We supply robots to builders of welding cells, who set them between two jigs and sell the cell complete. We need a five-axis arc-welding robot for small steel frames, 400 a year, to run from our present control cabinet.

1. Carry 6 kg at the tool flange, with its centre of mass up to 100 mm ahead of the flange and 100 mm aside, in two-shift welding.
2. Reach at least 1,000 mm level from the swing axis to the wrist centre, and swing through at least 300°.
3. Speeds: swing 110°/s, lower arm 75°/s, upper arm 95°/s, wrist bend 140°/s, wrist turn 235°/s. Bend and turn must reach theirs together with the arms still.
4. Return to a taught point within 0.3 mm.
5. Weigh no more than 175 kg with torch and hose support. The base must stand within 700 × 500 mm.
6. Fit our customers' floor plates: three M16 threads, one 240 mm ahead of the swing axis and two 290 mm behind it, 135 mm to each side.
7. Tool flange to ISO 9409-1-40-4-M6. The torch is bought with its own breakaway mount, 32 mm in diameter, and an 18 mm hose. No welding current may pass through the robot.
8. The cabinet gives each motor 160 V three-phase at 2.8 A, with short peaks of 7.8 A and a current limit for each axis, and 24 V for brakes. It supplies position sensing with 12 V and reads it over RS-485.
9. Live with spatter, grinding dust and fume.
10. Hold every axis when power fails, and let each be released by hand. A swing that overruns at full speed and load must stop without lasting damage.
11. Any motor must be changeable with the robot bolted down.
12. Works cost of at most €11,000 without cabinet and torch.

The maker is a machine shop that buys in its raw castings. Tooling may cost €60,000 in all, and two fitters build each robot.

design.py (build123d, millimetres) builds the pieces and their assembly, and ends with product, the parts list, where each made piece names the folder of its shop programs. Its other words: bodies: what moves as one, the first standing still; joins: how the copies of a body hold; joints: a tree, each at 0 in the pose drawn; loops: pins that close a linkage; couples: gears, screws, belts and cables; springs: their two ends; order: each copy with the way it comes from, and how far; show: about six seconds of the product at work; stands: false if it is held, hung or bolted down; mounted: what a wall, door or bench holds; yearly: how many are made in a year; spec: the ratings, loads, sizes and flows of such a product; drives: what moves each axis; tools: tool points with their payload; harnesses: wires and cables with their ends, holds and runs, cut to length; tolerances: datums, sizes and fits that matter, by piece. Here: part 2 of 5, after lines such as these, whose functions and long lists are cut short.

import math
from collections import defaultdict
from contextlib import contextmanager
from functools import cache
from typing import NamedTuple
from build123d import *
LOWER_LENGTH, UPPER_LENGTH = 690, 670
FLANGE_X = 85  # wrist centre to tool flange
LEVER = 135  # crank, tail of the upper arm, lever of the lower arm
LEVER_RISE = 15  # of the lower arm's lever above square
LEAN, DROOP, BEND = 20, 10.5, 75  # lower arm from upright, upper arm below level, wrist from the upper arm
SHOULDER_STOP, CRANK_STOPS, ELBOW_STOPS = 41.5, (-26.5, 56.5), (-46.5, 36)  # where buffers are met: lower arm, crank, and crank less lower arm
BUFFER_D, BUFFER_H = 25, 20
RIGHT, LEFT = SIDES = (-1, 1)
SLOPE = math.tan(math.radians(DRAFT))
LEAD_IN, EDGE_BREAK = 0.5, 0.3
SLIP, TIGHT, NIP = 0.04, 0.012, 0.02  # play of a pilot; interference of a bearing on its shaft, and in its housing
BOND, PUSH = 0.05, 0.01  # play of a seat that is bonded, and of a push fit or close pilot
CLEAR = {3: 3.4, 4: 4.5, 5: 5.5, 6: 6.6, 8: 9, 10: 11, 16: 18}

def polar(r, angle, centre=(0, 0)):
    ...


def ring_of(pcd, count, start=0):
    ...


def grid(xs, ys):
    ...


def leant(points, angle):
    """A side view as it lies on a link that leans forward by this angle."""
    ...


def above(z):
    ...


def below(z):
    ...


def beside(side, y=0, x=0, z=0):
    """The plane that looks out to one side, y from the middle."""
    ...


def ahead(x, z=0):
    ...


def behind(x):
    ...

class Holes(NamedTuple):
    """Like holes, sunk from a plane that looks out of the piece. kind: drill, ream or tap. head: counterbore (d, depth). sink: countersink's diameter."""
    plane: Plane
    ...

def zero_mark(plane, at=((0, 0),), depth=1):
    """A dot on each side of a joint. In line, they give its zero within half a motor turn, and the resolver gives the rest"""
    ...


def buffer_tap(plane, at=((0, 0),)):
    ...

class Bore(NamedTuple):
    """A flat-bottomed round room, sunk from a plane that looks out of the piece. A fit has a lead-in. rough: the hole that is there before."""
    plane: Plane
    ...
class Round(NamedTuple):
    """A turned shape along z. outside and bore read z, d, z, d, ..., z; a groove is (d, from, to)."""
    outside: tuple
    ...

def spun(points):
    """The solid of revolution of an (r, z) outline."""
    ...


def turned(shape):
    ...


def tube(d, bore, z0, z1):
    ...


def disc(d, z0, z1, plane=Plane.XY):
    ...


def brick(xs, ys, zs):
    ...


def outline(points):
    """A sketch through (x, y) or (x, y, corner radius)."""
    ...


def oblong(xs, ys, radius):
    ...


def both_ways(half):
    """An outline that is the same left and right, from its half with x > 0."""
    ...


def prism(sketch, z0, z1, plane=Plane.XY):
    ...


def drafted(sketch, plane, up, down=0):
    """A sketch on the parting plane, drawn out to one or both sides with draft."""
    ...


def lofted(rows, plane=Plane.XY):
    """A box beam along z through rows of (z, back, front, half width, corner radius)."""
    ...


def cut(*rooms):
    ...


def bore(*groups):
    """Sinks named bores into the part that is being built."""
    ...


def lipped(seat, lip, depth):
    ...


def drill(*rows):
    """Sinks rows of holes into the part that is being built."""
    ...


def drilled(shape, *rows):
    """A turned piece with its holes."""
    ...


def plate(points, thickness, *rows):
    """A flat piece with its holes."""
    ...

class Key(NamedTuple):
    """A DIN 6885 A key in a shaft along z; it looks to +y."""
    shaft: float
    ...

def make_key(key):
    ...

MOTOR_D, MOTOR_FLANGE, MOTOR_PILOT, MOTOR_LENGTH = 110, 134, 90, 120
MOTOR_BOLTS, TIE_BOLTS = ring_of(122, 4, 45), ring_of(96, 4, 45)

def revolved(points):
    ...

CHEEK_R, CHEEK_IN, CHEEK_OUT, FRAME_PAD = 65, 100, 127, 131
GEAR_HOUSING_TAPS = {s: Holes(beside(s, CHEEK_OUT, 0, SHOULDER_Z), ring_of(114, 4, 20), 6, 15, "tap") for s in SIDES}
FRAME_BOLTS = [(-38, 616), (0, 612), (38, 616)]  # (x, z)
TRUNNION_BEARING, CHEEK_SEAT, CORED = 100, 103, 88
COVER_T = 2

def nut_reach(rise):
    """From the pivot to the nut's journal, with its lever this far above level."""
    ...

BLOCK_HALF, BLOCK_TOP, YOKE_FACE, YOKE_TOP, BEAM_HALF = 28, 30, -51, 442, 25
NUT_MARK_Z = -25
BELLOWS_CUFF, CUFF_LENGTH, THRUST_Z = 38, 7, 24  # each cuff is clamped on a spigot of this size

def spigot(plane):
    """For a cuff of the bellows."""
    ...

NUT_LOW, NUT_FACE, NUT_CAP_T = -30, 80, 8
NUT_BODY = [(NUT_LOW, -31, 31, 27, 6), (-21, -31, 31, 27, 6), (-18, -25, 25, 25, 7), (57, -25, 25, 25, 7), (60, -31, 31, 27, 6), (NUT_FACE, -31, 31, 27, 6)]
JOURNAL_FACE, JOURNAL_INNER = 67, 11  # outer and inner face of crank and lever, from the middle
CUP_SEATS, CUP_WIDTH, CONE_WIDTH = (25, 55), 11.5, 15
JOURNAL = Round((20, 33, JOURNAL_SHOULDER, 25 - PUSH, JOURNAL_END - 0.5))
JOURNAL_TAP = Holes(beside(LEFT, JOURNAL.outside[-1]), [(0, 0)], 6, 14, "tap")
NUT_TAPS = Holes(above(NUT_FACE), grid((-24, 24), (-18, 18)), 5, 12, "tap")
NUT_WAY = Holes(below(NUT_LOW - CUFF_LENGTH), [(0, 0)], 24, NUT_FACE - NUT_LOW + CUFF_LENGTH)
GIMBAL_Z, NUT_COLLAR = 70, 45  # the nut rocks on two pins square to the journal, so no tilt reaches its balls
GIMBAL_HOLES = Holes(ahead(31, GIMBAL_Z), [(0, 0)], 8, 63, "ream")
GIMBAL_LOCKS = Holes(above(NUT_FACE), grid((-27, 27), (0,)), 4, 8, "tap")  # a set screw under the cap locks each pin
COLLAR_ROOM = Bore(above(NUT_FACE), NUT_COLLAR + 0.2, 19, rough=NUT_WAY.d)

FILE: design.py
NUT_SEAT = {"room for the nut's collar": COLLAR_ROOM, "room for the nut": COLLAR_ROOM.then(38, 35)}
NUT_MARKS = zero_mark(beside(RIGHT, 27, 0, NUT_MARK_Z), grid((-22, 22), (0,)), 1.5)
NIPPLE_WAY = Holes(beside(RIGHT, 27, 0, GIMBAL_Z), [(0, 0)], 15, 8)  # for the grease gun, to the nipple in the nut's collar


def make_nut_housing():
    with BuildPart() as housing:
        add([lofted(NUT_BODY), beside(LEFT).location * turned(JOURNAL), spigot(below(NUT_LOW))])
        bore(NUT_SEAT)
        drill(NUT_WAY, NIPPLE_WAY, NUT_TAPS, GIMBAL_HOLES, GIMBAL_LOCKS, JOURNAL_TAP, NUT_MARKS)
    return housing.part


NUT_BUFFER_Z = round(nut_reach(CRANK_STOPS[0]), 1) + NUT_LOW - CUFF_LENGTH - BUFFER_H
STOP_SLEEVE = Round((THRUST_Z + 0.5, 27.9, BLOCK_TOP, BELLOWS_CUFF, BLOCK_TOP + CUFF_LENGTH, 34, NUT_BUFFER_Z), (THRUST_Z + 0.5, 22, NUT_BUFFER_Z))


def make_stop_sleeve():
    """Its foot takes the lower bellows' cuff, and its top the buffer that ends the stroke backward."""
    return turned(STOP_SLEEVE)


NUT_CAP = oblong((-31, 31), (-27, 27), 6)
NUT_CAP_HOLES = Holes(above(NUT_CAP_T), NUT_TAPS.at, CLEAR[5], 9, head=(9.5, 5.5))
NUT_CAP_BORES = {"way for the screw": Bore(above(NUT_CAP_T + CUFF_LENGTH), NUT_WAY.d, NUT_CAP_T + CUFF_LENGTH + 0.5, False)}


def make_nut_cap():
    with BuildPart() as cap:
        extrude(outline(NUT_CAP), NUT_CAP_T)
        add(spigot(above(NUT_CAP_T)))
        bore(NUT_CAP_BORES)
        drill(NUT_CAP_HOLES)
    return cap.part


# ---------------------------------------------------------------- lower arm: z from the shoulder to the elbow
HUB_R, HUB_FACE, HUB_BORE = 63, 71, 60
FORK_IN, FORK_SEAT, FORK_OUT = 73.5, 76, 92
LOWER_SKIN = [(0, -60, 58, 68, 7), (78, -61, 44, 68, 7), (82, -58, 41, 66, 7), (535, -50, 39, 66, 7)]
FORK_SKIN = [(535, -50, 39, 66, 7), (552, -50, 40, 70, 7), (576, -50, 42, 85, 7), (592, -50, 43, 89, 7), (LOWER_LENGTH, -50, 48, 89, 7)]
ANVIL = [(215, -50.5, 35.5, 61, 3), (245, -44, 35.5, 61, 3), (285, -44, 35, 61, 3), (315, -49, 35, 61, 3)]  # the back wall is thick where the counterweight's buffer meets it
LOWER_ROOM = [(-55, -10, 10, 61, 3), (-45, -32, 32, 61, 3), (-25, -49, 49, 61, 3), (0, -54, 52, 61, 3), (82, -53, 36, 61, 3), *ANVIL,
              (535, -45, 34, 61, 3), (552, -45, 35, 62, 3), (576, -45, 37, 68, 3), (610, -45, 38, 68, 3)]
FORK_GAP = [(-70, 548), (0, 602), (70, 584), (70, 760), (-70, 760)]  # (x, z)
BACK_RIB = [(z, -x, 5, 4, 1.5) for z, x in ((320, 53.5), (335, 55.5), (515, 52.5), (530, 50))]
CRANK_END = -10  # the face that carries the crank's buffer
HORNS = {LEFT: (BUFFER_H, SHOULDER_STOP), RIGHT: (CRANK_END + BUFFER_H, -ELBOW_STOPS[0])}  # one meets the body's buffer, the other the crank's
HORN_Y = (40, 64)
DRAIN = Holes(below(-HUB_R), [(0, 0)], 10, 14)  # lets grit out, and a hook in to steady the cranks, but no finger
LEVER_TIP = polar(LEVER, 180 - LEVER_RISE)
EYE_R, PIN_BEARING, PIN_LIP = 31, 47, 41
HUB_TAPS = {s: Holes(beside(s, HUB_FACE), ring_of(70, 6), 5, 13, "tap") for s in SIDES}
CAP_TAPS = {s: Holes(beside(s, FORK_OUT, 0, LOWER_LENGTH), ring_of(111, 6), 4, 9, "tap") for s in SIDES}
HUB_CORED = HUB_BORE - 6
HUB_BORES = {s: {"trunnion's pilot": Bore(beside(s, HUB_FACE), HUB_BORE, 14, rough=HUB_CORED)} for s in SIDES}
EAR_BORES = {s: {"bearing seat": Bore(CAP_TAPS[s].plane, TRUNNION_BEARING, FORK_OUT - FORK_IN + 1, rough=CORED)} for s in SIDES}
HUB_TOOLING = Holes(HUB_TAPS[RIGHT].plane, ring_of(74, 2, 30), 5, 6, "ream")  # these locate an arm while both its sides are bored in line
LOWER_TOOLING = [HUB_TOOLING._replace(at=HUB_TOOLING.at[:1]), HUB_TOOLING._replace(plane=CAP_TAPS[RIGHT].plane, at=[polar(56, 30)])]
LOWER_EARTHS = {"lower arm": Holes(beside(LEFT, HUB_FACE, 0, 98), [(0, 0)], 4, 12, "tap"), "fork": Holes(beside(LEFT, FORK_OUT, 0, 606), [(0, 0)], 4, 12, "tap")}
LEVER_BORE = lipped(Bore(beside(LEFT, JOURNAL_FACE, *LEVER_TIP), PIN_BEARING - NIP, JOURNAL_FACE - CUP_SEATS[0] + CUP_WIDTH), 44.5, 3)


def earth_boss(tap):
    return tap.plane.location * spun([(0, -7), (10, -7), (6, 0), (0, 0)])


def horn(face, angle):
    """Side view of a stop on a hub: leant by the angle, its face hangs plumb, this far ahead of the axis."""
    return leant([(-8, -50), (-8, -62), (face, -64, 5.5), (face, -102, 3), (face + 16, -100, 3), (face + 34, -25)], angle)


def arm_horn(side, side_view):
    with BuildPart() as solid:
        extrude(Plane.XZ * outline(side_view), HUB_FACE, both=True)
        add(drafted(outline(oblong(sorted(side * y for y in HORN_Y), (-90, 60), 3)), Plane.YZ, 100), mode=Mode.INTERSECT)
    return solid.part


def lower_arm_casting():
    with BuildPart() as gap:
        extrude(Plane.XZ * outline(FORK_GAP), FORK_OUT, both=True)
        add(prism(outline(both_ways([(0, -FORK_IN), (70, -FORK_IN - 70 * SLOPE), (70, FORK_IN + 70 * SLOPE), (0, FORK_IN)])[:4] + [(-70, FORK_IN + 70 * SLOPE), (-70, -FORK_IN - 70 * SLOPE)]), 500, 800), mode=Mode.INTERSECT)
    with BuildSketch() as lever:
        with Locations(LEVER_TIP):
            Circle(EYE_R - 2)
        Circle(44)
        make_hull()
    with BuildPart() as arm:
        add([lofted(LOWER_SKIN + FORK_SKIN[1:]), lofted(BACK_RIB)])
        add(beside(LEFT).location * revolved([(0, -HUB_FACE), (48, -HUB_FACE), (HUB_R, 2 - HUB_FACE, 5), (HUB_R, HUB_FACE - 2, 5), (48, HUB_FACE), (0, HUB_FACE)]))
        add(beside(LEFT, 0, 0, LOWER_LENGTH).location * revolved([(0, -FORK_OUT), (HUB_R, -FORK_OUT), (HUB_R, FORK_OUT), (0, FORK_OUT)]))
        cut(gap.part)
        middle = (JOURNAL_FACE + JOURNAL_INNER) / 2
        tip = beside(LEFT, 0, *LEVER_TIP)
        web = Plane((0, middle, 0), (0, 1, 0), (LEVER_TIP[0], 0, LEVER_TIP[1]))
        loft([web.offset(z) * outline(oblong((-w, w), (-h, h), 4)) for z, w, h in ((25, 19, 52), (LEVER, 16, 20))], ruled=True)
        add(disc(2 * EYE_R, JOURNAL_INNER, JOURNAL_FACE, tip))
        add([arm_horn(side, horn(*HORNS[side])) for side in SIDES])
        add([earth_boss(tap) for tap in LOWER_EARTHS.values()])
    return arm.part


def make_lower_arm():
    with BuildPart() as arm:
        add(lower_arm_casting())
        cut(lofted(LOWER_ROOM))
        for side in SIDES:
            bore(HUB_BORES[side], EAR_BORES[side])
            drill(HUB_TAPS[side], CAP_TAPS[side])
        bore(LEVER_BORE)
        drill(DRAIN, *LOWER_TOOLING, *LOWER_EARTHS.values())
    return arm.part


# Trunnions, link shafts and wrist drives: z is the distance from the arm's middle
# A pivot's bearing is pressed on its trunnion at the bench, and is a push fit in cheek or ear. The spigot of gear housing or cap holds the outer ring.
PEEL = 0.5  # a peelable shim under that spigot sets the arm's end play, with the trunnion left in place
TRUNNION_END, LINK_SEAT, PIVOT_WIDTH = 68, 68.5, 10
JACKING = ring_of(70, 2, 90)  # two of a trunnion's own screws, turned in here, push it off the hub
SHOULDER_TRUNNION = Round((TRUNNION_END, HUB_BORE - SLIP, HUB_FACE, 80 - PUSH, CHEEK_SEAT, 80 + TIGHT, CHEEK_SEAT + PIVOT_WIDTH, 86, 116), (TRUNNION_END, 47 - TIGHT, 115, 42, 116))
SHOULDER_TRUNNION_HOLES = Holes(above(116), HUB_TAPS[LEFT].at, CLEAR[5], 46, head=(9.5, 2.5))
SHOULDER_JACKS = Holes(above(116), JACKING, 5, 47, "tap", head=(CLEAR[5], 33))
DISC_CLIP, ELBOW_HEADS = LINK_SEAT + 20.6, 86.5
ELBOW_TRUNNION = Round((TRUNNION_END, HUB_BORE - SLIP, HUB_FACE, 86, FORK_SEAT, 80 + TIGHT, ELBOW_HEADS, 59, 91), (TRUNNION_END, 52 - TIGHT, DISC_CLIP, 47, 91))
ELBOW_TRUNNION_HOLES = Holes(above(ELBOW_HEADS), HUB_TAPS[LEFT].at, CLEAR[5], 16.5)
ELBOW_JACKS = Holes(above(ELBOW_HEADS), JACKING, 5, 17.5, "tap")
TRUNNION_SPACER = Round((0, 86, 3.5, 93, 5.5, 86, 6), (0, 80.1, 6))  # its rim lies in the crank's lip, which centres it until the trunnion comes
TRUNNION_SLEEVE = Round((HUB_FACE, 86, CHEEK_SEAT), (HUB_FACE, 80.1, CHEEK_SEAT))  # on the left, where there is no crank. Sleeve and spacers are faced 0.02 long, so that the collar clamps the rings
ELBOW_CAP_T = 3
ELBOW_CAP = Round((FORK_SEAT + PIVOT_WIDTH + PEEL, TRUNNION_BEARING - 0.15, FORK_OUT, 120, FORK_OUT + ELBOW_CAP_T), (FORK_SEAT + PIVOT_WIDTH + PEEL, 93, FORK_OUT + 1, 0, FORK_OUT + ELBOW_CAP_T))
ELBOW_CAP_HOLES = Holes(above(FORK_OUT + ELBOW_CAP_T), CAP_TAPS[LEFT].at, CLEAR[4], ELBOW_CAP_T + 1)


def make_shoulder_trunnion():
    return drilled(SHOULDER_TRUNNION, SHOULDER_TRUNNION_HOLES, SHOULDER_JACKS)


def make_elbow_trunnion():
    return drilled(ELBOW_TRUNNION, ELBOW_TRUNNION_HOLES, ELBOW_JACKS)


def make_trunnion_spacer():
    return turned(TRUNNION_SPACER)


def make_trunnion_sleeve():
    return turned(TRUNNION_SLEEVE)


def make_elbow_cap():
    return drilled(ELBOW_CAP, ELBOW_CAP_HOLES)


# ---------------------------------------------------------------- crank, counterweight and parallel rod: sketched in (x, z), z out to the right side
CRANK_RING, CRANK_PARTING, CRANK_EAR, CRANK_BLOCK = (74, 97), 70, 53, 27
CRANK_PLATE_T = 15
CRANK_CLEAR, CRANK_TAB = 65.5, 76  # radii between which the crank steps inward past the lower arm's hub
CRANK_ARM = [(-8, -99, 4), (-62, -84, 30), (-166, -32, 30), (-166, 32, 28), (-118, 32, 20), (-60, -21), (-8, -56)]
CRANK_POST = [(-8.5, -97, 3), (-61, -82, 28), (-94, -65, 8), (-94, -14, 8), (-72, -14), (-59, -24), (-8.5, -57)]
CRANK_TAPS = Holes(below(CRANK_BLOCK), [(-22, 76), (-58, 66), (-81, 28)], 8, 18, "tap")
CRANK_DOWELS = Holes(below(CRANK_BLOCK), [(-40, 73), (-78, 52)], 8, 12, "ream")
CRANK_PLATE = [*CRANK_ARM[:2], (-168, -32, 30), (-200, 8, 20), (-232, 8, 6), (-232, 63, 6), (-178, 63, 10), *CRANK_ARM[4:]]
WEIGHT_BOLTS = [(-215, 22), (-215, 49)]
WEIGHT = [(-340, 254, 5), (-255, 250, 8), (-198, 152, 20), (-198, 8, 5), (-345, 12, 5), (-346, 80, 5), (-315, 88, 5)]
WEIGHT_FACE, WEIGHT_T = 10, 44
WEIGHT_PAD = oblong((-233, -200), (10, 64), 4)
WEIGHT_TAPS = Holes(above(CRANK_BLOCK - CRANK_PLATE_T), WEIGHT_BOLTS, 10, 24, "tap")
WEIGHT_POCKET, (WEIGHT_MOUTH,) = 10, leant([(-64.8, 264)], ELBOW_STOPS[1])
WEIGHT_BUFFER = Holes(Plane(WEIGHT_MOUTH, (0, 0, 1), polar(1, ELBOW_STOPS[1])), [(WEIGHT_FACE - WEIGHT_T / 2, 0)], 6, WEIGHT_POCKET + 12, "tap", head=(BUFFER_D + 5, WEIGHT_POCKET))
CRANK_BUFFER = buffer_tap(ahead(CRANK_END, 54), [(-82, 0)])
ROD_Y, ROD_HALF, ROD_DEPTH, ROD_WEB = 40, 12, 23, 4
ROD_TOOLING = Holes(above(ROD_WEB), grid((130, LOWER_LENGTH / 2, LOWER_LENGTH - 130), (0,)), CLEAR[6], 2 * ROD_WEB + 1)  # for the fixture
CRANK_HUB_ROOM = {"room for the arm's hub": Bore(below(CRANK_PARTING), 2 * CRANK_CLEAR - 1, CRANK_RING[0] - CRANK_PARTING, False, CORED)}
CRANK_SEAT = Bore(above(CRANK_RING[1]), TRUNNION_BEARING - NIP, 20, rough=CORED)  # a preloaded pair, back to back: its load centres lie 52 apart
CRANK_BORES = {"trunnion bearings' seat": CRANK_SEAT, "their shoulder": CRANK_SEAT.then(94, 4),
               **lipped(Bore(Plane((-LEVER, 0, JOURNAL_FACE)), PIN_BEARING - NIP, 12), PIN_LIP, 3)}
CRANK_PLATE_BORES = lipped(Bore(below(0).shift_origin((-LEVER, 0, 0)), PIN_BEARING - NIP, 13, rough=36), PIN_LIP, 2.3)
ROD_SEATS = {f"bearing seat at {x}": Bore(Plane((x, 0, ROD_HALF)), PIN_BEARING - NIP, ROD_HALF + 6) for x in (0, LOWER_LENGTH)}
ROD_GROOVE = (49.5, 6, 7.85)  # for a DIN 472 circlip: diameter, from, to
ROD_LIPS = {f"lip at {x}": Bore(below(-ROD_HALF).shift_origin((x, 0, -ROD_HALF)), PIN_LIP, ROD_HALF - 5, False) for x in (0, LOWER_LENGTH)}


def clear_of_hub(points, more=0):
    with BuildSketch() as sketch:
        add(outline(points))
        Circle(CRANK_CLEAR + more, mode=Mode.SUBTRACT)
    return sketch.sketch


def crank_casting(stock=0):
    with BuildSketch() as ring:
        Circle(CRANK_TAB)
        add(outline([(0, 30), (-56, 24), (-100, -60), (-60, -100), (26, -55)]), mode=Mode.INTERSECT)
        Circle(HUB_R - 1)
        add(outline(horn(BUFFER_H, CRANK_STOPS[1])))
    with BuildPart() as crank:
        parting = above(CRANK_PARTING)
        add(drafted(ring.sketch, parting, CRANK_RING[1] + stock - CRANK_PARTING))
        add(drafted(clear_of_hub(CRANK_ARM), parting, 0, CRANK_PARTING - CRANK_EAR))
        add(drafted(clear_of_hub(CRANK_POST, 1), parting, 0, CRANK_PARTING + stock - CRANK_BLOCK))
    return crank.part


def make_crank():
    with BuildPart() as crank:
        add(crank_casting())
        cut(tube(400, 2 * CRANK_TAB + 1, JOURNAL_FACE, CRANK_PARTING), brick((CRANK_END, 0), (-100, -60), (CRANK_BLOCK, CRANK_PARTING)))
        bore(CRANK_HUB_ROOM, CRANK_BORES)
        drill(CRANK_TAPS, CRANK_DOWELS, CRANK_BUFFER)
    return crank.part


CRANK_PLATE_DOWELS = Holes(below(0), CRANK_DOWELS.at, 8, 16, "ream")
CRANK_PLATE_HOLES = [Holes(below(0), CRANK_TAPS.at, CLEAR[8], 16), Holes(above(CRANK_PLATE_T), WEIGHT_BOLTS, CLEAR[10], 16)]


def make_crank_plate():
    """The crank's inner cheek, which runs on to carry the counterweight."""
    with BuildPart() as piece:
        extrude(clear_of_hub(CRANK_PLATE), CRANK_PLATE_T)
        drill(CRANK_PLATE_DOWELS, *CRANK_PLATE_HOLES)
        bore(CRANK_PLATE_BORES)
    return piece.part


def counterweight_casting():
    with BuildPart() as weight:
        add(drafted(outline(WEIGHT), above(WEIGHT_FACE - WEIGHT_T / 2), WEIGHT_T / 2, WEIGHT_T / 2))
        levels = weight.edges().group_by(Axis.Z)
        fillet(levels[0] + levels[-1], 3)
    return weight.part


def make_counterweight():
    with BuildPart() as weight:
        add([counterweight_casting(), drafted(outline(WEIGHT_PAD), above(0), CRANK_BLOCK - CRANK_PLATE_T)])
        drill(WEIGHT_TAPS, WEIGHT_BUFFER)
    return weight.part


def rod_casting(stock=0):
    """An I-beam between two eyes, along x."""
    with BuildPart() as rod:
        half = [(20, 15), (55, 15, 40), (110, ROD_DEPTH, 80), (LOWER_LENGTH - 110, ROD_DEPTH, 80), (LOWER_LENGTH - 55, 15, 40), (LOWER_LENGTH - 20, 15)]
        add(drafted(outline(half + [(x, -y, *r) for x, y, *r in half[::-1]]), Plane.XY, ROD_HALF - 1, ROD_HALF - 1))
        for way in SIDES:
            loft([above(way * z) * outline(oblong((110 - grow, LOWER_LENGTH - 110 + grow), (-13 - grow, 13 + grow), 10 + grow)) for z, grow in ((ROD_WEB, -1), (ROD_WEB + 2, 1.5), (ROD_HALF, 3))], ruled=True, mode=Mode.SUBTRACT)
        top = ROD_HALF + stock
        eye = spun([(0, -top), (EYE_R - 1 - top * SLOPE, -top), (EYE_R - 1, 0), (EYE_R - 1 - top * SLOPE, top), (0, top)])
        add([eye, Pos(LOWER_LENGTH, 0) * eye])
    return rod.part


def make_parallel_rod():
    with BuildPart() as rod:
        add(rod_casting())
        bore(ROD_SEATS, ROD_LIPS)
        cut(*[Pos(x, 0) * disc(*ROD_GROOVE) for x in (0, LOWER_LENGTH)])
        drill(ROD_TOOLING)
    return rod.part


TAIL_FACE = 65  # spot faces round the tail pin
PIN_SPACER = Round((0, 31, 6.5, PIN_LIP - 1, 8.5, 31, 9), (0, 25.1, 9))  # its rim centres it in the cheek's lip
LEVER_SPAN = CUP_SEATS[1] - CUP_SEATS[0]
LEVER_SPACER = Round((0, 31, 10, 39, 20, 31, LEVER_SPAN), (0, 25.1, LEVER_SPAN))  # the spacers are faced to give 0.02 of preload
LEVER_SLEEVE = Round((0, PIN_BEARING - 0.1, LEVER_SPAN), (0, 40, LEVER_SPAN))
TAIL_PIN = Round((-TAIL_FACE, 30 - SLIP / 2, ROD_Y - 6, 25 - PUSH, TAIL_FACE - 0.5))
TAIL_PIN_TAPS = [Holes(above(TAIL_FACE - 0.5), [(0, 0)], 6, 16, "tap"), Holes(below(-TAIL_FACE), [(0, 0)], 6, 16, "tap")]
TAIL_WASHER_T = 5
TAIL_WASHER = Round((0, 34, TAIL_WASHER_T))
TAIL_WASHER_HOLE = Holes(above(TAIL_WASHER_T), [(0, 0)], CLEAR[6], 6, sink=13.6)
TAIL_SLEEVE = Round((ROD_Y + 6, 30 - SLIP / 2, TAIL_FACE), (ROD_Y + 6, 25.05, TAIL_FACE))


def make_pin_spacer():
    return turned(PIN_SPACER)


def make_lever_spacer():
    return turned(LEVER_SPACER)


def make_lever_sleeve():
    return turned(LEVER_SLEEVE)


def make_tail_pin():
    return drilled(TAIL_PIN, *TAIL_PIN_TAPS)


def make_tail_sleeve():
    return turned(TAIL_SLEEVE)


def make_tail_washer():
    return drilled(TAIL_WASHER, TAIL_WASHER_HOLE)


# ---------------------------------------------------------------- upper arm: x from the elbow to the wrist
TAIL_X, WRIST_R = -178, 46
ARM_END = UPPER_LENGTH - 32
ALONG_X = Plane((0, 0, 0), (0, 0, 1), (1, 0, 0))
UPPER_SKIN = [(x, -h, h, 66, 6) for x, h in ((TAIL_X, 41), (-40, 48), (70, 50), (290, 42.5), (ARM_END, 39))]
UPPER_ROOM = [(x, -h, h, 61, 3) for x, h in ((TAIL_X - 1, 31.5), (-168, 31.5), (-156, 37), (-40, 43), (70, 45), (290, 37.5), (ARM_END + 1, 34))]
ELBOW_HUB_R = 57
UNDER_WINDOW = [(x, y, *r) for y, x, *r in both_ways([(55.5, TAIL_X - 30), (55.5, -130), (59, -110), (59, 88, 10.5)])]  # lets the rods out
WRIST_HALF, WRIST_PAD, WRIST_TAIL = 31, 27, -92
WRIST_NOTCH = oblong((UPPER_LENGTH - 103, UPPER_LENGTH), (-WRIST_HALF - 0.1, WRIST_HALF + 0.1), 10.5)
WRIST_BOLTS, WRIST_PINS = grid((-82, -56), (-20, 20)), grid((-69,), (-20, 20))
WRIST_HOLES = Holes(above(41), [(UPPER_LENGTH + x, y) for x, y in WRIST_BOLTS], CLEAR[6], 15, head=(11, 8))
WRIST_PIN_HOLES = Holes(above(39.5), [(UPPER_LENGTH + x, y) for x, y in WRIST_PINS], 6, 13.5, "ream")  # two dowels fix the rods' centre distance
UPPER_EARTH = Holes(beside(LEFT, HUB_FACE, 105), [(0, 0)], 4, 12, "tap")
POST_X, POST_SEAT, FITTING_X, FITTING_SEAT = UPPER_LENGTH - 60, 38, 210, 48
POST_TAP = Holes(above(41), [(POST_X, 0)], 8, 17, "tap", head=(18, 41 - POST_SEAT))
FITTING_TAP = Holes(above(FITTING_SEAT), [(FITTING_X, 0)], 8, 12, "tap")
CLIP_X, CLIP_SEAT = 360, 71
CLIP_TAP = Holes(beside(LEFT, CLIP_SEAT, CLIP_X), [(0, 0)], 6, 13, "tap")
TAIL_COVER_TAPS = Holes(behind(TAIL_X), grid((-60, 60), (-35.5, 35.5)), 3, 7, "tap")
UPPER_BORES = {s: {"spot face": Bore(beside(s, TAIL_FACE + 2, -LEVER), 36, 2, False), "tail pin's seat": Bore(beside(s, TAIL_FACE, -LEVER), 30, 8),
                   "room for the wrist cover": Bore(beside(s, 67, UPPER_LENGTH), 2 * WRIST_R + 2, 67.5, False, 58)} for s in SIDES}


def upper_arm_casting():
    with BuildPart() as arm:
        add(lofted(UPPER_SKIN, ALONG_X))
        half = [(46, HUB_FACE), (ELBOW_HUB_R, HUB_FACE - 3, 4)]
        add(beside(LEFT).location * revolved([(0, HUB_FACE), *half, *[(r, -y, *c) for r, y, *c in half[::-1]], (0, -HUB_FACE)]))
        add(Pos(FITTING_X, 0) * spun([(0, 42), (17, 42), (13, FITTING_SEAT), (0, FITTING_SEAT)]))
        add([CLIP_TAP.plane.location * spun([(0, -8), (14, -8), (10, 0), (0, 0)]), earth_boss(UPPER_EARTH)])
    return arm.part


def upper_arm_core(rows=UPPER_ROOM, stock=0):
    with BuildPart() as core:
        add(lofted(rows, ALONG_X))
        pad = [(UPPER_LENGTH - 118, 38), (UPPER_LENGTH - 96, WRIST_PAD), (UPPER_LENGTH - 96 + 2 * stock + 0.01, WRIST_PAD - stock), (ARM_END + 5, WRIST_PAD - stock), (ARM_END + 5, 38)]
        cut(prism(outline(pad), -28, 28, Plane.XZ))
    return core.part


def make_upper_arm():
    with BuildPart() as arm:
        add(upper_arm_casting())
        cut(upper_arm_core())
        cut(prism(outline(UNDER_WINDOW), -60, -28), prism(outline(WRIST_NOTCH), -60, WRIST_PAD))
        for side in SIDES:
            bore(HUB_BORES[side], UPPER_BORES[side])
            drill(HUB_TAPS[side])
        drill(WRIST_HOLES, WRIST_PIN_HOLES, POST_TAP, FITTING_TAP, CLIP_TAP, TAIL_COVER_TAPS, HUB_TOOLING, UPPER_EARTH)
    return arm.part


def make_tail_cover():
    """The notch lets the parallel rod swing back."""
    notch = [(ROD_Y - 15, -40), (ROD_Y - 15, -14, 5), (ROD_Y + 15, -14, 5), (ROD_Y + 15, -40)]
    corners = oblong((-65, 65), (-40, 40), 5)
    return plate([corners[0], *notch, *corners[1:]], COVER_T, Holes(above(COVER_T), TAIL_COVER_TAPS.at, CLEAR[3], 3))


# ---------------------------------------------------------------- wrist drives on the cheeks
FLEX_Z, SPLINE_Z, WRIST_MOTOR_Z = 134, 155.8, 178
GEAR_SPIGOT = CHEEK_SEAT + PIVOT_WIDTH + PEEL
GEAR_HOUSING = Round((GEAR_SPIGOT, TRUNNION_BEARING - PUSH, CHEEK_OUT, 2 * CHEEK_R, 168, MOTOR_FLANGE, WRIST_MOTOR_Z),
                     (GEAR_SPIGOT, 93, 123, 52, 133, 66, SPLINE_Z, 85, SPLINE_Z + 10, MOTOR_PILOT, WRIST_MOTOR_Z),
                     grooves=tuple((2 * CHEEK_R - 3, z, z + 2) for z in (138, 154)))
GEAR_HOUSING_HOLES = Holes(above(WRIST_MOTOR_Z), GEAR_HOUSING_TAPS[LEFT].at, CLEAR[6], 52, head=(11, 13))
SPLINE_TAPS = Holes(above(SPLINE_Z), ring_of(75, 6), 4, 12, "tap")
GEAR_MOTOR_TAPS = Holes(above(WRIST_MOTOR_Z), MOTOR_BOLTS, 5, 11, "tap")
HUB_KEY = Key(20, 6, 18, 3.5, 124.5)
DRIVE_HUB = Round((115, 27, 117, 40, FLEX_Z), (115, 20 + PUSH, FLEX_Z))
DRIVE_HUB_TAPS = Holes(above(FLEX_Z), ring_of(30, 6), 4, 10, "tap")
CLAMP_RING_T = 3


def make_gear_housing():
    with BuildPart() as housing:
        add(drilled(GEAR_HOUSING, GEAR_HOUSING_HOLES, SPLINE_TAPS, GEAR_MOTOR_TAPS))
        for _, z0, z1 in GEAR_HOUSING.grooves:
            rims = housing.edges().filter_by(GeomType.CIRCLE).filter_by_position(Axis.Z, z0 - EDGE_BREAK, z1 + EDGE_BREAK)
            chamfer(rims.group_by(SortBy.RADIUS)[-1], EDGE_BREAK)
    return housing.part


def make_drive_hub():
    with BuildPart() as hub:
        add(drilled(DRIVE_HUB, DRIVE_HUB_TAPS))
        cut(HUB_KEY.in_hub(DRIVE_HUB.outside[0], FLEX_Z))
    return hub.part


def make_clamp_ring():
    with BuildPart() as ring:
        add(disc(40, 0, CLAMP_RING_T))
        drill(Holes(above(CLAMP_RING_T), DRIVE_HUB_TAPS.at, CLEAR[4], 4), Holes(above(CLAMP_RING_T), [(0, 0)], CLEAR[6], 4))
    return ring.part


# ---------------------------------------------------------------- rod trains to the wrist
THROW = 21  # pin A lies on x and pin B on y, so that one of two rods is always off its dead centre
PIN_A, PIN_B = (THROW, 0), (0, THROW)
# The crown gear turns about the bend axis, so the bend train bears the bend torque and 32/19 of the turn torque: 33.5 N m rated, 50 N m with both at their peak.
# That peak is 2380 N in a rod while the other is at its dead centre. An eye's bearing takes 3700 N, and a rod buckles at 4000 N.
# The rods are of aluminium, so that they grow as the arms do. Their ends are thinned from opposite sides, so that the load passes through their middle.
LINK_T, LINK_PLATE, LINK_SHANK, LINK_END, LINK_WRIST_END = 7, 12, 22, 55, 120
LINK_STEP, GAP = LINK_PLATE - LINK_T, 0.5
EYE_BEARING, ECCENTRIC_D, ECCENTRICITY, LINK_EYES = 30, 34, 0.3, (40, 36)
LOWER_A, UPPER_A, UPPER_B, LOWER_B = 48.5, 41, 27, 19.5  # each eye's inner face at the elbow, from the arm's middle
SHOULDER_A, SHOULDER_B, WRIST_A, WRIST_B = LOWER_A - LINK_STEP, LOWER_B + LINK_STEP, UPPER_A + LINK_STEP, UPPER_B + LINK_STEP
SHAFT_FACE, DISC_FACE, DISC_BACK, DISC_D = SHOULDER_A + LINK_T + GAP, LOWER_A + LINK_T + GAP, TRUNNION_END - GAP, HUB_BORE - 1
# Each crank's square is a press fit, and an M6 screw clamps the bearings' inner rings between web and disc. Without their friction its flats would bear 260 MPa at the peak, a third of what the steel yields at.
SQUARE, SQUARE_R, SQUARE_DEPTH, SQUARE_GRIP = 13, 1.8, 6.7, 0.02
CRANK_PIN, PIN_COLLAR, WEB_W = 17, 21, 24
LINK_SHAFT = Round((SHAFT_FACE, DISC_D, DISC_BACK, 27, LINK_SEAT, 20 - PUSH, 138))
LINK_SHAFT_TAP = Holes(above(138), [(0, 0)], 6, 15, "tap")
LINK_DISC = Round((DISC_FACE, DISC_D, DISC_BACK, 32, LINK_SEAT, 25 - 2 * PUSH, 92.4), grooves=((23.9, DISC_CLIP, DISC_CLIP + 1.3),))
LINK_DISC_TAP = Holes(above(LINK_DISC.outside[-1]), [(0, 0)], 6, 12, "tap")  # for the handle that holds it while the trunnion goes on
DISC_SCREW = Holes(above(LINK_SEAT), [PIN_A], CLEAR[6], 11, sink=15.6)
SHAFT_SPACER = Round((LINK_SEAT + 14, 27, 101), (LINK_SEAT + 14, 20.1, 101))
ECCENTRIC = Round((0, ECCENTRIC_D - SLIP, LINK_T))
ECCENTRIC_BORE = {"bearing seat": Bore(Plane((0, -ECCENTRICITY, LINK_T)), EYE_BEARING - TIGHT, LINK_T, rough=28)}


def square(at, grip=0):
    half = (SQUARE + grip) / 2
    return oblong((at[0] - half, at[0] + half), (at[1] - half, at[1] + half), SQUARE_R + grip / 2)


def make_link_shaft():
    with BuildPart() as shaft:
        add(drilled(LINK_SHAFT, DISC_SCREW, LINK_SHAFT_TAP))
        cut(prism(outline(square(PIN_A)), SHAFT_FACE, SHAFT_FACE + SQUARE_DEPTH), HUB_KEY.floor.location * make_key(HUB_KEY))
    return shaft.part


def make_link_disc():
    with BuildPart() as piece:
        add(drilled(LINK_DISC, DISC_SCREW, LINK_DISC_TAP))
        cut(prism(outline(square(PIN_A)), DISC_FACE, DISC_FACE + SQUARE_DEPTH))
    return piece.part


def make_shaft_spacer():
    return turned(SHAFT_SPACER)


def make_link_eccentric():
    """Sets a rod's length, 0.3 each way: it is turned until the rod drops on a gauge at its own arm's measured centres, and bonded there."""
    with BuildPart() as bush:
        add(turned(ECCENTRIC))
        bore(ECCENTRIC_BORE)
    return bush.part


class Pin(NamedTuple):
    """One pin of a return crank: its bearings lie between a collar and a face; beyond that stands a square or a circlip groove."""
    at: tuple
    way: int
    collar: float
    face: float
    squared: bool

    @property
    def root(self):
        return self.collar - self.way * GAP

    @property
    def end(self):
        return self.face - self.way * 0.2 * self.squared

    @property
    def tip(self):
        return self.end + self.way * (SQUARE_DEPTH if self.squared else 2.5)

    @property
    def tap(self):
        return Holes(above(self.tip), [self.at], 6, 14, "tap")


SHOULDER_CRANK = (Pin(PIN_A, 1, SHOULDER_A, SHAFT_FACE, True), Pin(PIN_B, -1, SHOULDER_B + LINK_T, SHOULDER_B, False))
ELBOW_CRANK = (Pin(PIN_A, 1, UPPER_A, DISC_FACE, True), Pin(PIN_B, -1, UPPER_B + LINK_T, LOWER_B, False))
WRIST_CRANK = (Pin(PIN_A, 1, WRIST_A, WRIST_A + LINK_T, False), Pin(PIN_B, -1, WRIST_B + LINK_T, WRIST_HALF, True))
WRIST_CRANK_HOLE = Holes(above(WRIST_CRANK[0].root), [PIN_B], CLEAR[6], 23, head=(10.5, 8.2))
CLIP_GROOVE, CLIP_SLOT = 16.2, 1.1


def web():
    with BuildSketch() as sketch:
        SlotCenterPoint((THROW / 2, THROW / 2), PIN_A, WEB_W)
    return sketch.sketch


def return_crank(pins, hole):
    with BuildPart() as crank:
        add(prism(web(), pins[1].root, pins[0].root))
        for pin in pins:
            at = Pos(pin.at)
            add(at * disc(PIN_COLLAR, *sorted((pin.root, pin.collar))))
            add(at * disc(CRANK_PIN + TIGHT, *sorted((pin.collar, pin.end if pin.squared else pin.tip))))
            if pin.squared:
                add(prism(outline(square(pin.at, SQUARE_GRIP)), *sorted((pin.end, pin.tip))))
            else:
                cut(at * tube(WEB_W, CLIP_GROOVE, *sorted((pin.end, pin.end + pin.way * CLIP_SLOT))))
        levels = crank.edges().group_by(Axis.Z)
        chamfer(levels[0] + levels[-1], LEAD_IN)
        drill(hole)
    return crank.part


def make_shoulder_crank():
    return return_crank(SHOULDER_CRANK, SHOULDER_CRANK[0].tap)


def make_elbow_crank():
    return return_crank(ELBOW_CRANK, ELBOW_CRANK[0].tap)


def make_wrist_crank():
    return return_crank(WRIST_CRANK, WRIST_CRANK_HOLE)


def link_eyes(length):
    return {"eccentric's seat": Bore(Plane((0, ECCENTRICITY, LINK_T)), ECCENTRIC_D, LINK_T + 0.3),
            "bearing seat": Bore(Plane((length, 0, LINK_PLATE)), EYE_BEARING - NIP, LINK_T + 0.3)}


def link_tooling(length, far_end):
    """For the milling fixture."""
    return Holes(above(LINK_PLATE), [(LINK_END + 20, 0), (length - far_end - 20, 0)], CLEAR[5], LINK_PLATE + 1)


def link_outline(length):
    with BuildSketch() as sketch:
        Rectangle(length, LINK_SHANK, align=(Align.MIN, Align.CENTER))
        for x, d in zip((0, length), LINK_EYES):
            with Locations((x, 0)):
                Circle(d / 2)
        fillet([v for v in sketch.vertices() if abs(v.Y) > 1], 12)
    return sketch.sketch

def link_rod(length, far_end):
    """Its origin is the eye at the elbow."""
    with BuildPart() as rod:
        extrude(link_outline(length), LINK_PLATE)
        cut(brick((-30, LINK_END), (-30, 30), (LINK_T, LINK_PLATE)), brick((length - far_end, length + 30), (-30, 30), (0, LINK_STEP)))
        bore(link_eyes(length))
        drill(link_tooling(length, far_end))
    return rod.part


def make_lower_link():
    return link_rod(LOWER_LENGTH, LINK_END)


def make_upper_link():
    return link_rod(UPPER_LENGTH, LINK_WRIST_END)


# ---------------------------------------------------------------- wrist: about its centre
WRIST_BEARING, RING_IN, TILT_R, TILT_HALF, NOSE_X = 78, 21, 41, 20, 68
WRIST_TAPS = Holes(above(WRIST_PAD), WRIST_BOLTS, 6, 17, "tap")
WRIST_DOWELS = Holes(above(WRIST_PAD), WRIST_PINS, 6, 11, "ream")
WRIST_COVER_TAPS = {s: Holes(beside(s, WRIST_HALF), [polar(42.5, a) for a in range(-110, 111, 55)], 3, 7, "tap") for s in SIDES}
WRIST_TAIL_SIDE = [(WRIST_TAIL, -38, 3), (-25, -38), (-25, WRIST_PAD), (WRIST_TAIL, WRIST_PAD, 3)]
WRIST_RELIEF = 8.2  # where the pad meets the rings
WRIST_WAIST, WAIST_FOOT = 28, -25  # above this level the tail is as wide as its pad, and lets the cranks by
WRIST_SEATS = {s: Bore(beside(s, WRIST_HALF), WRIST_BEARING - NIP, 2 * WRIST_HALF + 0.3) for s in SIDES}
WRIST_BORES = {"lightening hole": Bore(beside(LEFT, WRIST_HALF, -68, -14), 34, WRIST_SEATS[LEFT].depth, False), "bearing seats": WRIST_SEATS[LEFT]}
WRIST_MARK, TILT_MARK = zero_mark(above(WRIST_R), [(0, RING_IN + 3)]), zero_mark(above(TILT_R), [(0, TILT_HALF - 3)])


def wrist_side_view():
    with BuildSketch() as sketch:
        Circle(WRIST_R)
        add(outline(WRIST_TAIL_SIDE))
        under, over = sketch.vertices().filter_by(lambda v: -WRIST_R < v.X < -20).sort_by(Axis.Y)
        relief = Vector(over.X, over.Y) * (1 + WRIST_RELIEF / WRIST_R)
        fillet(under, 11)
        with Locations(relief):
            Circle(WRIST_RELIEF + 0.1, mode=Mode.SUBTRACT)
    return sketch.sketch


def waist_side_view():
    with BuildSketch() as sketch:
        add(outline(oblong((WRIST_TAIL - 12, -20), (WAIST_FOOT, WRIST_R + 12), 6)))
        Circle(WRIST_R, mode=Mode.SUBTRACT)
        fillet(sketch.vertices().group_by(Axis.Y)[0].sort_by(Axis.X)[-1], WRIST_RELIEF)
    return sketch.sketch


def make_wrist_housing():
    with BuildPart() as housing:
        add(prism(wrist_side_view(), -WRIST_HALF, WRIST_HALF, Plane.XZ))
        cut(brick((-TILT_R - 2, WRIST_R + 1), (-RING_IN, RING_IN), (-50, 50)))
        cut(*[prism(waist_side_view(), *sorted((side * WRIST_WAIST, side * WRIST_HALF)), Plane.XZ) for side in SIDES])
        bore(WRIST_BORES, WRIST_SEATS)
        drill(WRIST_TAPS, WRIST_DOWELS, *WRIST_COVER_TAPS.values(), WRIST_MARK)
    return housing.part


RETAINER_T = 0.5
WRIST_COVER = Round((WRIST_HALF + RETAINER_T, 2 * WRIST_R, 64), (WRIST_HALF + RETAINER_T, 80, 58, 74, 62, 0, 64))
WRIST_COVER_MOUTH = 34  # half the opening for the rods
WRIST_COVER_HOLES = Holes(above(64), WRIST_COVER_TAPS[LEFT].at, CLEAR[3], 34, head=(6.5, 3.5))  # counterbores DIN 974-1


def head_notches():
    """The cover's counterbores open out through its rim, where they would leave only a skin"""
    width = WRIST_COVER_HOLES.head[0]
    with BuildSketch() as sketch:
        for x, y in WRIST_COVER_HOLES.at:
            with Locations(Pos(x, y) * Rot(0, 0, math.degrees(math.atan2(y, x)))):
                Rectangle(width, width, align=(Align.MIN, Align.CENTER))
    return sketch.sketch


def make_wrist_cover():
    with BuildPart() as cover:
        add(drilled(WRIST_COVER, WRIST_COVER_HOLES))
        cut(prism(head_notches(), -WRIST_COVER_HOLES.head[1], 0, WRIST_COVER_HOLES.plane))
        cut(brick((-50, 0), (-WRIST_COVER_MOUTH, WRIST_COVER_MOUTH), (WRIST_HALF, WRIST_COVER.bore[2])))
    return cover.part


def make_bearing_retainer():
    """Each cover clamps one over its bearing's outer ring. Between them, bearings, discs and tilt housing stand shoulder to shoulder and keep the gears in mesh;
    the fork is faced 0.02 narrower than that stack measures"""
    with BuildPart() as retainer:
        add(tube(2 * WRIST_R, WRIST_BEARING - 5, 0, RETAINER_T))
        cut(brick((-50, 0), (-WRIST_COVER_MOUTH, WRIST_COVER_MOUTH), (0, RETAINER_T)))
        drill(Holes(above(RETAINER_T), WRIST_COVER_HOLES.at, CLEAR[3], 1))
    return retainer.part


PHASE = {RIGHT: 90 - DROOP, LEFT: 90 + DROOP}  # of pin A, seen from each side
TILT_ROOM, TILT_FLOOR, TILT_BEARING, TILT_SEAT = 62, -14, 65, 12
SPINDLE_SEAT = 34
BEND_BOLTS, BEND_TURN = (30, 150, 210, 270, 330), PHASE[RIGHT] + DROOP + BEND  # angles on the bend disc, and the disc's on the housing
TILT_TAPS = Holes(beside(RIGHT, TILT_HALF), [polar(24, a + BEND_TURN) for a in BEND_BOLTS], 4, 8, "tap")
TILT_DOG = Holes(beside(RIGHT, TILT_HALF), [polar(THROW, 90 + BEND_TURN)], 12, 7, "ream")  # takes the bend disc's driving boss
NOSE_TAPS = Holes(ahead(NOSE_X), grid((-15.5, 15.5), (-15.5, 15.5)), 3, 8, "tap")
TILT_MOUTH = Bore(beside(LEFT, TILT_HALF), TILT_BEARING - NIP, TILT_HALF - TILT_SEAT)
GEAR_ROOM = TILT_MOUTH.then(TILT_ROOM, TILT_SEAT - TILT_FLOOR)
TILT_BORES = {"bearing seat": TILT_MOUTH, "gear room": GEAR_ROOM, "pilot of the bend disc": GEAR_ROOM.then(20, 6.3, True)}
NOSE_BORES = lipped(Bore(ahead(NOSE_X), 32 - NIP, NOSE_X - SPINDLE_SEAT), 27, 8)


def tilt_side_view():
    with BuildSketch() as sketch:
        Circle(TILT_R)
        Rectangle(NOSE_X, 2 * TILT_HALF, align=(Align.MIN, Align.CENTER))
        fillet([v for v in sketch.vertices() if 30 < v.X < TILT_R], 11)
    return sketch.sketch


def make_tilt_housing():
    with BuildPart() as housing:
        add(prism(tilt_side_view(), -TILT_HALF, TILT_HALF, Plane.XZ))
        bore(TILT_BORES, NOSE_BORES)
        drill(TILT_TAPS, TILT_DOG, NOSE_TAPS, TILT_MARK)
    return housing.part


# Inside the wrist
BEND_DISC = Round((17, 20 - SLIP, TILT_HALF, 64, RING_IN, 60 + TIGHT, WRIST_HALF))
BEND_DISC_HOLES = Holes(above(WRIST_HALF), [polar(24, a) for a in BEND_BOLTS], CLEAR[4], 12, sink=9.2)
TURN_DISC = Round((TILT_SEAT, 50 + TIGHT, 19, 54, 19.5, 63, RING_IN, 60 + TIGHT, WRIST_HALF), (TILT_SEAT, 43, 17, 0, WRIST_HALF))
CROWN_SEAT, CROWN_SHIM = TURN_DISC.bore[2], 0.3  # the shim is picked to leave the lapped pair 0.01 of backlash
CROWN_TAPS = Holes(below(CROWN_SEAT), ring_of(16, 3, 90), 4, 8, "tap")
# Its pilot centres the crown gear. Two coiled pins drive it without play and give as far as the holes stray; each bears 0.8 kN at the peak, and shears at 6.7.
CROWN_DOWELS = Holes(below(CROWN_SEAT), ring_of(29, 2), 4, 6, "ream")
WRIST_DISC_TAP = Holes(above(WRIST_HALF - SQUARE_DEPTH), [PIN_B], 6, 9.5, "tap")
SPINDLE = Round((16, 10 + TIGHT, SPINDLE_SEAT, 15 + TIGHT, NOSE_X, 20, 76, 50, FLANGE_X), (16, 0, FLANGE_X - 4, 25, FLANGE_X))  # tool flange ISO 9409-1-40-4-M6
TOOL_TAPS = Holes(above(FLANGE_X), ring_of(40, 4, 45), 6, 12, "tap")
TOOL_DOWEL = Holes(above(FLANGE_X), [(0, 20)], 6, 10, "ream")
PINION_PIN = Holes(ahead(10, 27), [(0, 0)], 4, 21, "ream")  # the pinion's press fit holds 28 N m, twice the peak, and a hardened coiled pin, which bears 67 N m, backs it
SPINDLE_SPACER = Round((43, 31.9, 59), (43, 27, 59))
SPINDLE_SLEEVE = Round((43, 20, 49, 26, 53, 20, 59), (43, 15.1, 59))  # between the inner rings, faced together with the spacer, in which its rim centres it
NOSE_CAP_T = 6
NOSE_CAP_HOLES = Holes(above(NOSE_CAP_T), NOSE_TAPS.at, CLEAR[3], 7, sink=6.9)
NOSE_CAP = oblong((-TILT_HALF, TILT_HALF), (-TILT_HALF, TILT_HALF), 2)
NOSE_CAP_BORE = {"seat of the seal": Bore(above(NOSE_CAP_T), 28, NOSE_CAP_T + 0.3)}
FLANGE_MARK, NOSE_MARK = zero_mark(ahead(25, FLANGE_X - 6)), zero_mark(ahead(TILT_HALF, NOSE_CAP_T / 2))


def wrist_disc(blank, *holes):
    with BuildPart() as piece:
        add(blank)
        cut(prism(outline(square(PIN_B)), WRIST_HALF - SQUARE_DEPTH, WRIST_HALF))
        drill(*holes, WRIST_DISC_TAP)
    return piece.part


def make_bend_disc():
    return wrist_disc([turned(BEND_DISC), Pos(PIN_B) * disc(TILT_DOG.d - 2 * PUSH, BEND_DISC.outside[0], TILT_HALF)], BEND_DISC_HOLES)


def make_turn_disc():
    return wrist_disc(turned(TURN_DISC), CROWN_TAPS, CROWN_DOWELS)


def make_crown_shim():
    with BuildPart() as shim:
        add(disc(42, 0, CROWN_SHIM))
        drill(Holes(below(0), CROWN_TAPS.at + CROWN_DOWELS.at, CLEAR[4], 1))
    return shim.part


def make_spindle():
    return drilled(SPINDLE, TOOL_TAPS, TOOL_DOWEL, PINION_PIN, FLANGE_MARK)


def make_spindle_spacer():
    return turned(SPINDLE_SPACER)


def make_spindle_sleeve():
    return turned(SPINDLE_SLEEVE)


def make_nose_cap():
    with BuildPart() as cap:
        add(plate(NOSE_CAP, NOSE_CAP_T, NOSE_CAP_HOLES, NOSE_MARK))
        bore(NOSE_CAP_BORE)
    return cap.part


# ---------------------------------------------------------------- torch mount and hose post
INSULATOR_T, BRACKET_T, TORCH_Y, TORCH_D = 18, 13, 100, 32
INSULATOR = Round((-3, 25 - SLIP, 0, 70, INSULATOR_T))
INSULATOR_HOLES = Holes(above(INSULATOR_T), TOOL_TAPS.at, CLEAR[6], 19, head=(13, 11))
INSULATOR_TAPS = Holes(above(INSULATOR_T), ring_of(56, 4), 6, 20, "tap")
INSULATOR_DOWEL = Holes(below(0), [(0, -20)], 6, 8, "ream")
MOUNT_DOWELS = Holes(above(INSULATOR_T), ring_of(56, 2, 22), 6, 8, "ream")
BRACKET = both_ways([(35, -35, 30), (35, 20, 30), (26, 56, 30), (26, TORCH_Y + 34, 6)])
BRACKET_HOLES = Holes(above(BRACKET_T), INSULATOR_TAPS.at, CLEAR[6], 15)
BRACKET_DOWELS = Holes(above(BRACKET_T), MOUNT_DOWELS.at, 6, BRACKET_T + 1, "ream")
TORCH_KEY = 4
TORCH_KEYWAY = oblong((-TORCH_KEY / 2, TORCH_KEY / 2), (TORCH_Y - 20, TORCH_Y - 12), 1.6)
SLIT = 3.2
TORCH_BORE = {"seat of the torch": Bore(Plane((0, TORCH_Y, BRACKET_T)), TORCH_D, BRACKET_T + 0.3)}
BRACKET_WINDOWS = {f"lightening hole at {y}": Bore(Plane((0, y, BRACKET_T)), d, BRACKET_T + 0.3, False) for y, d in ((0, 26), (56, 34))}
CLAMP_HOLE = Holes(ahead(26, BRACKET_T / 2), [(TORCH_Y + 22, 0)], CLEAR[6], 25.5)
CLAMP_TAP = Holes(ahead(-SLIT / 2, BRACKET_T / 2), CLAMP_HOLE.at, 6, 17, "tap")
POST_H = 46
HOSE_POST = Round((-9, 8, 0, 14, POST_H), grooves=((6.2, -2, 0),))
TOMMY_HOLE = Holes(ahead(7, 22), [(0, 0)], 4, 15)  # to tighten it by
HOSE_POST_TAP = Holes(above(POST_H), [(0, 0)], 6, 14, "tap")


def make_insulator():
    """Keeps the welding current out of the robot's bearings."""
    return drilled(INSULATOR, INSULATOR_HOLES, INSULATOR_TAPS, INSULATOR_DOWEL, MOUNT_DOWELS)


def make_torch_bracket():
    with BuildPart() as bracket:
        add(plate(BRACKET, BRACKET_T, BRACKET_HOLES, BRACKET_DOWELS, CLAMP_HOLE, CLAMP_TAP))
        bore(TORCH_BORE, BRACKET_WINDOWS)
        cut(brick((-SLIT / 2, SLIT / 2), (TORCH_Y, TORCH_Y + 40), (0, BRACKET_T)), prism(outline(TORCH_KEYWAY), 0, BRACKET_T))
    return bracket.part


def make_hose_post():
    return drilled(HOSE_POST, HOSE_POST_TAP, TOMMY_HOLE)


# ---------------------------------------------------------------- hose frame: two splayed trestles on the body and a bail between them
FOOT_T, GUSSET_T, LEG_D, LEG_WALL, LEG_BEND = 6, 4, 16, 2, 60
SOCKET_D, SOCKET_WALL, SOCKET_LENGTH, BAIL_D, BAIL_WALL, BAIL_BEND = 26.9, 2.3, 130, 22, 2, 70
APEX, APEX_Y, BOOM_ANGLE = (-40, 1275), 325, 138
GUSSET_Y = APEX_Y - SOCKET_D / 2 - GUSSET_T
LEG_LOW, LEG_HIGH = FRAME_PAD + FOOT_T + LEG_D / 2, GUSSET_Y - LEG_D / 2
REAR_LEG = [(-98, LEG_LOW, 612), (-62, LEG_LOW, 770), (-58, LEG_HIGH, 1222), (-57, LEG_HIGH, 1285)]
FRONT_LEG = [(76, LEG_LOW, 612), (80, LEG_LOW, 790), (-20, LEG_HIGH, 1222), (-33, LEG_HIGH, 1285)]
BAIL_TOP = (-480, 1567)
BAIL_SIDE = [polar(60, BOOM_ANGLE, APEX), polar(240, BOOM_ANGLE, APEX), BAIL_TOP]
BAIL = [(x, side * APEX_Y, z) for side in SIDES for x, z in BAIL_SIDE[::-side]]
FRAME_FOOT = [(-114, 601, 6), (90, 601, 6), (91, 672, 6), (64, 672, 4), (42, 632, 12), (-42, 632, 12), (-66, 672, 4), (-98, 672, 6)]
GUSSET = [(-70, 1244, 5), (-13, 1244, 5), (-22, 1290, 8), (-70, 1316, 5)]
COLLAR = Round((0, 36, 18), (0, SOCKET_D + 0.3, 3, BAIL_D + 0.2, 18))
COLLAR_TAP = Holes(ahead(18, 11), [(0, 0)], 6, 10, "tap")
HANGER = oblong((-16, 50), (-56, 22), 8)
HANGER_Y, HOSE_D, AIR_D = 180, 18, 6
HANGER_TAPS = [Holes(above(FOOT_T), [(28, 0)], 6, 8, "tap"), Holes(above(FOOT_T), [(32, -38)], 16, 10, "tap")]


def bent_tube(points, d, wall, radius):
    with BuildPart() as piece:
        with BuildLine() as centre:
            corners, start = [Vector(p) for p in points], Vector(points[0])
            for a, b, c in zip(corners, corners[1:], corners[2:]):
                into, onward = (b - a).normalized(), (c - b).normalized()
                cut_back = radius * math.tan(math.radians(into.get_angle(onward)) / 2)
                Line(start, b - into * cut_back)
                start = b + onward * cut_back
                TangentArc(b - into * cut_back, start, tangent=into)
            Line(start, corners[-1])
        with BuildSketch(Plane(corners[0], z_dir=corners[1] - corners[0])):
            Circle(d / 2)
            Circle(d / 2 - wall, mode=Mode.SUBTRACT)
        sweep(path=centre.wire())
    return piece.part


def leg_line(points, side):
    return [(x, side * y, z) for x, y, z in points]


def make_right_rear_leg():
    return bent_tube(leg_line(REAR_LEG, RIGHT), LEG_D, LEG_WALL, LEG_BEND)


def make_left_rear_leg():
    return bent_tube(leg_line(REAR_LEG, LEFT), LEG_D, LEG_WALL, LEG_BEND)


def make_right_front_leg():
    return bent_tube(leg_line(FRONT_LEG, RIGHT), LEG_D, LEG_WALL, LEG_BEND)


def make_left_front_leg():
    return bent_tube(leg_line(FRONT_LEG, LEFT), LEG_D, LEG_WALL, LEG_BEND)


def make_bail():
    return bent_tube(BAIL, BAIL_D, BAIL_WALL, BAIL_BEND)


def make_bail_socket():
    return tube(SOCKET_D, SOCKET_D - 2 * SOCKET_WALL, 0, SOCKET_LENGTH)


def make_bail_collar():
    return drilled(COLLAR, COLLAR_TAP)


def make_frame_foot():
    return plate(FRAME_FOOT, FOOT_T, Holes(above(FOOT_T), FRAME_BOLTS, CLEAR[8], 7))


def make_gusset():
    return plate(GUSSET, GUSSET_T)


def make_hose_hanger():
    return plate(HANGER, FOOT_T, *HANGER_TAPS)


# ---------------------------------------------------------------- standard parts
CAP_HEAD = {3: (5.5, 2.5), 4: (7, 3), 5: (8.5, 4), 6: (10, 5), 8: (13, 6), 10: (16, 8)}  # head, key
SMALL_KEY = {3: 2, 4: 2.5, 5: 3, 6: 4, 8: 5}
HEX_HEAD = {6: (10, 4)}  # across flats, height


def hexagon(flats, z0, z1):
    with BuildPart() as solid:
        with BuildSketch(above(z0)):
            RegularPolygon(flats / 2, 6, major_radius=False)
        extrude(amount=z1 - z0)
    return solid.part
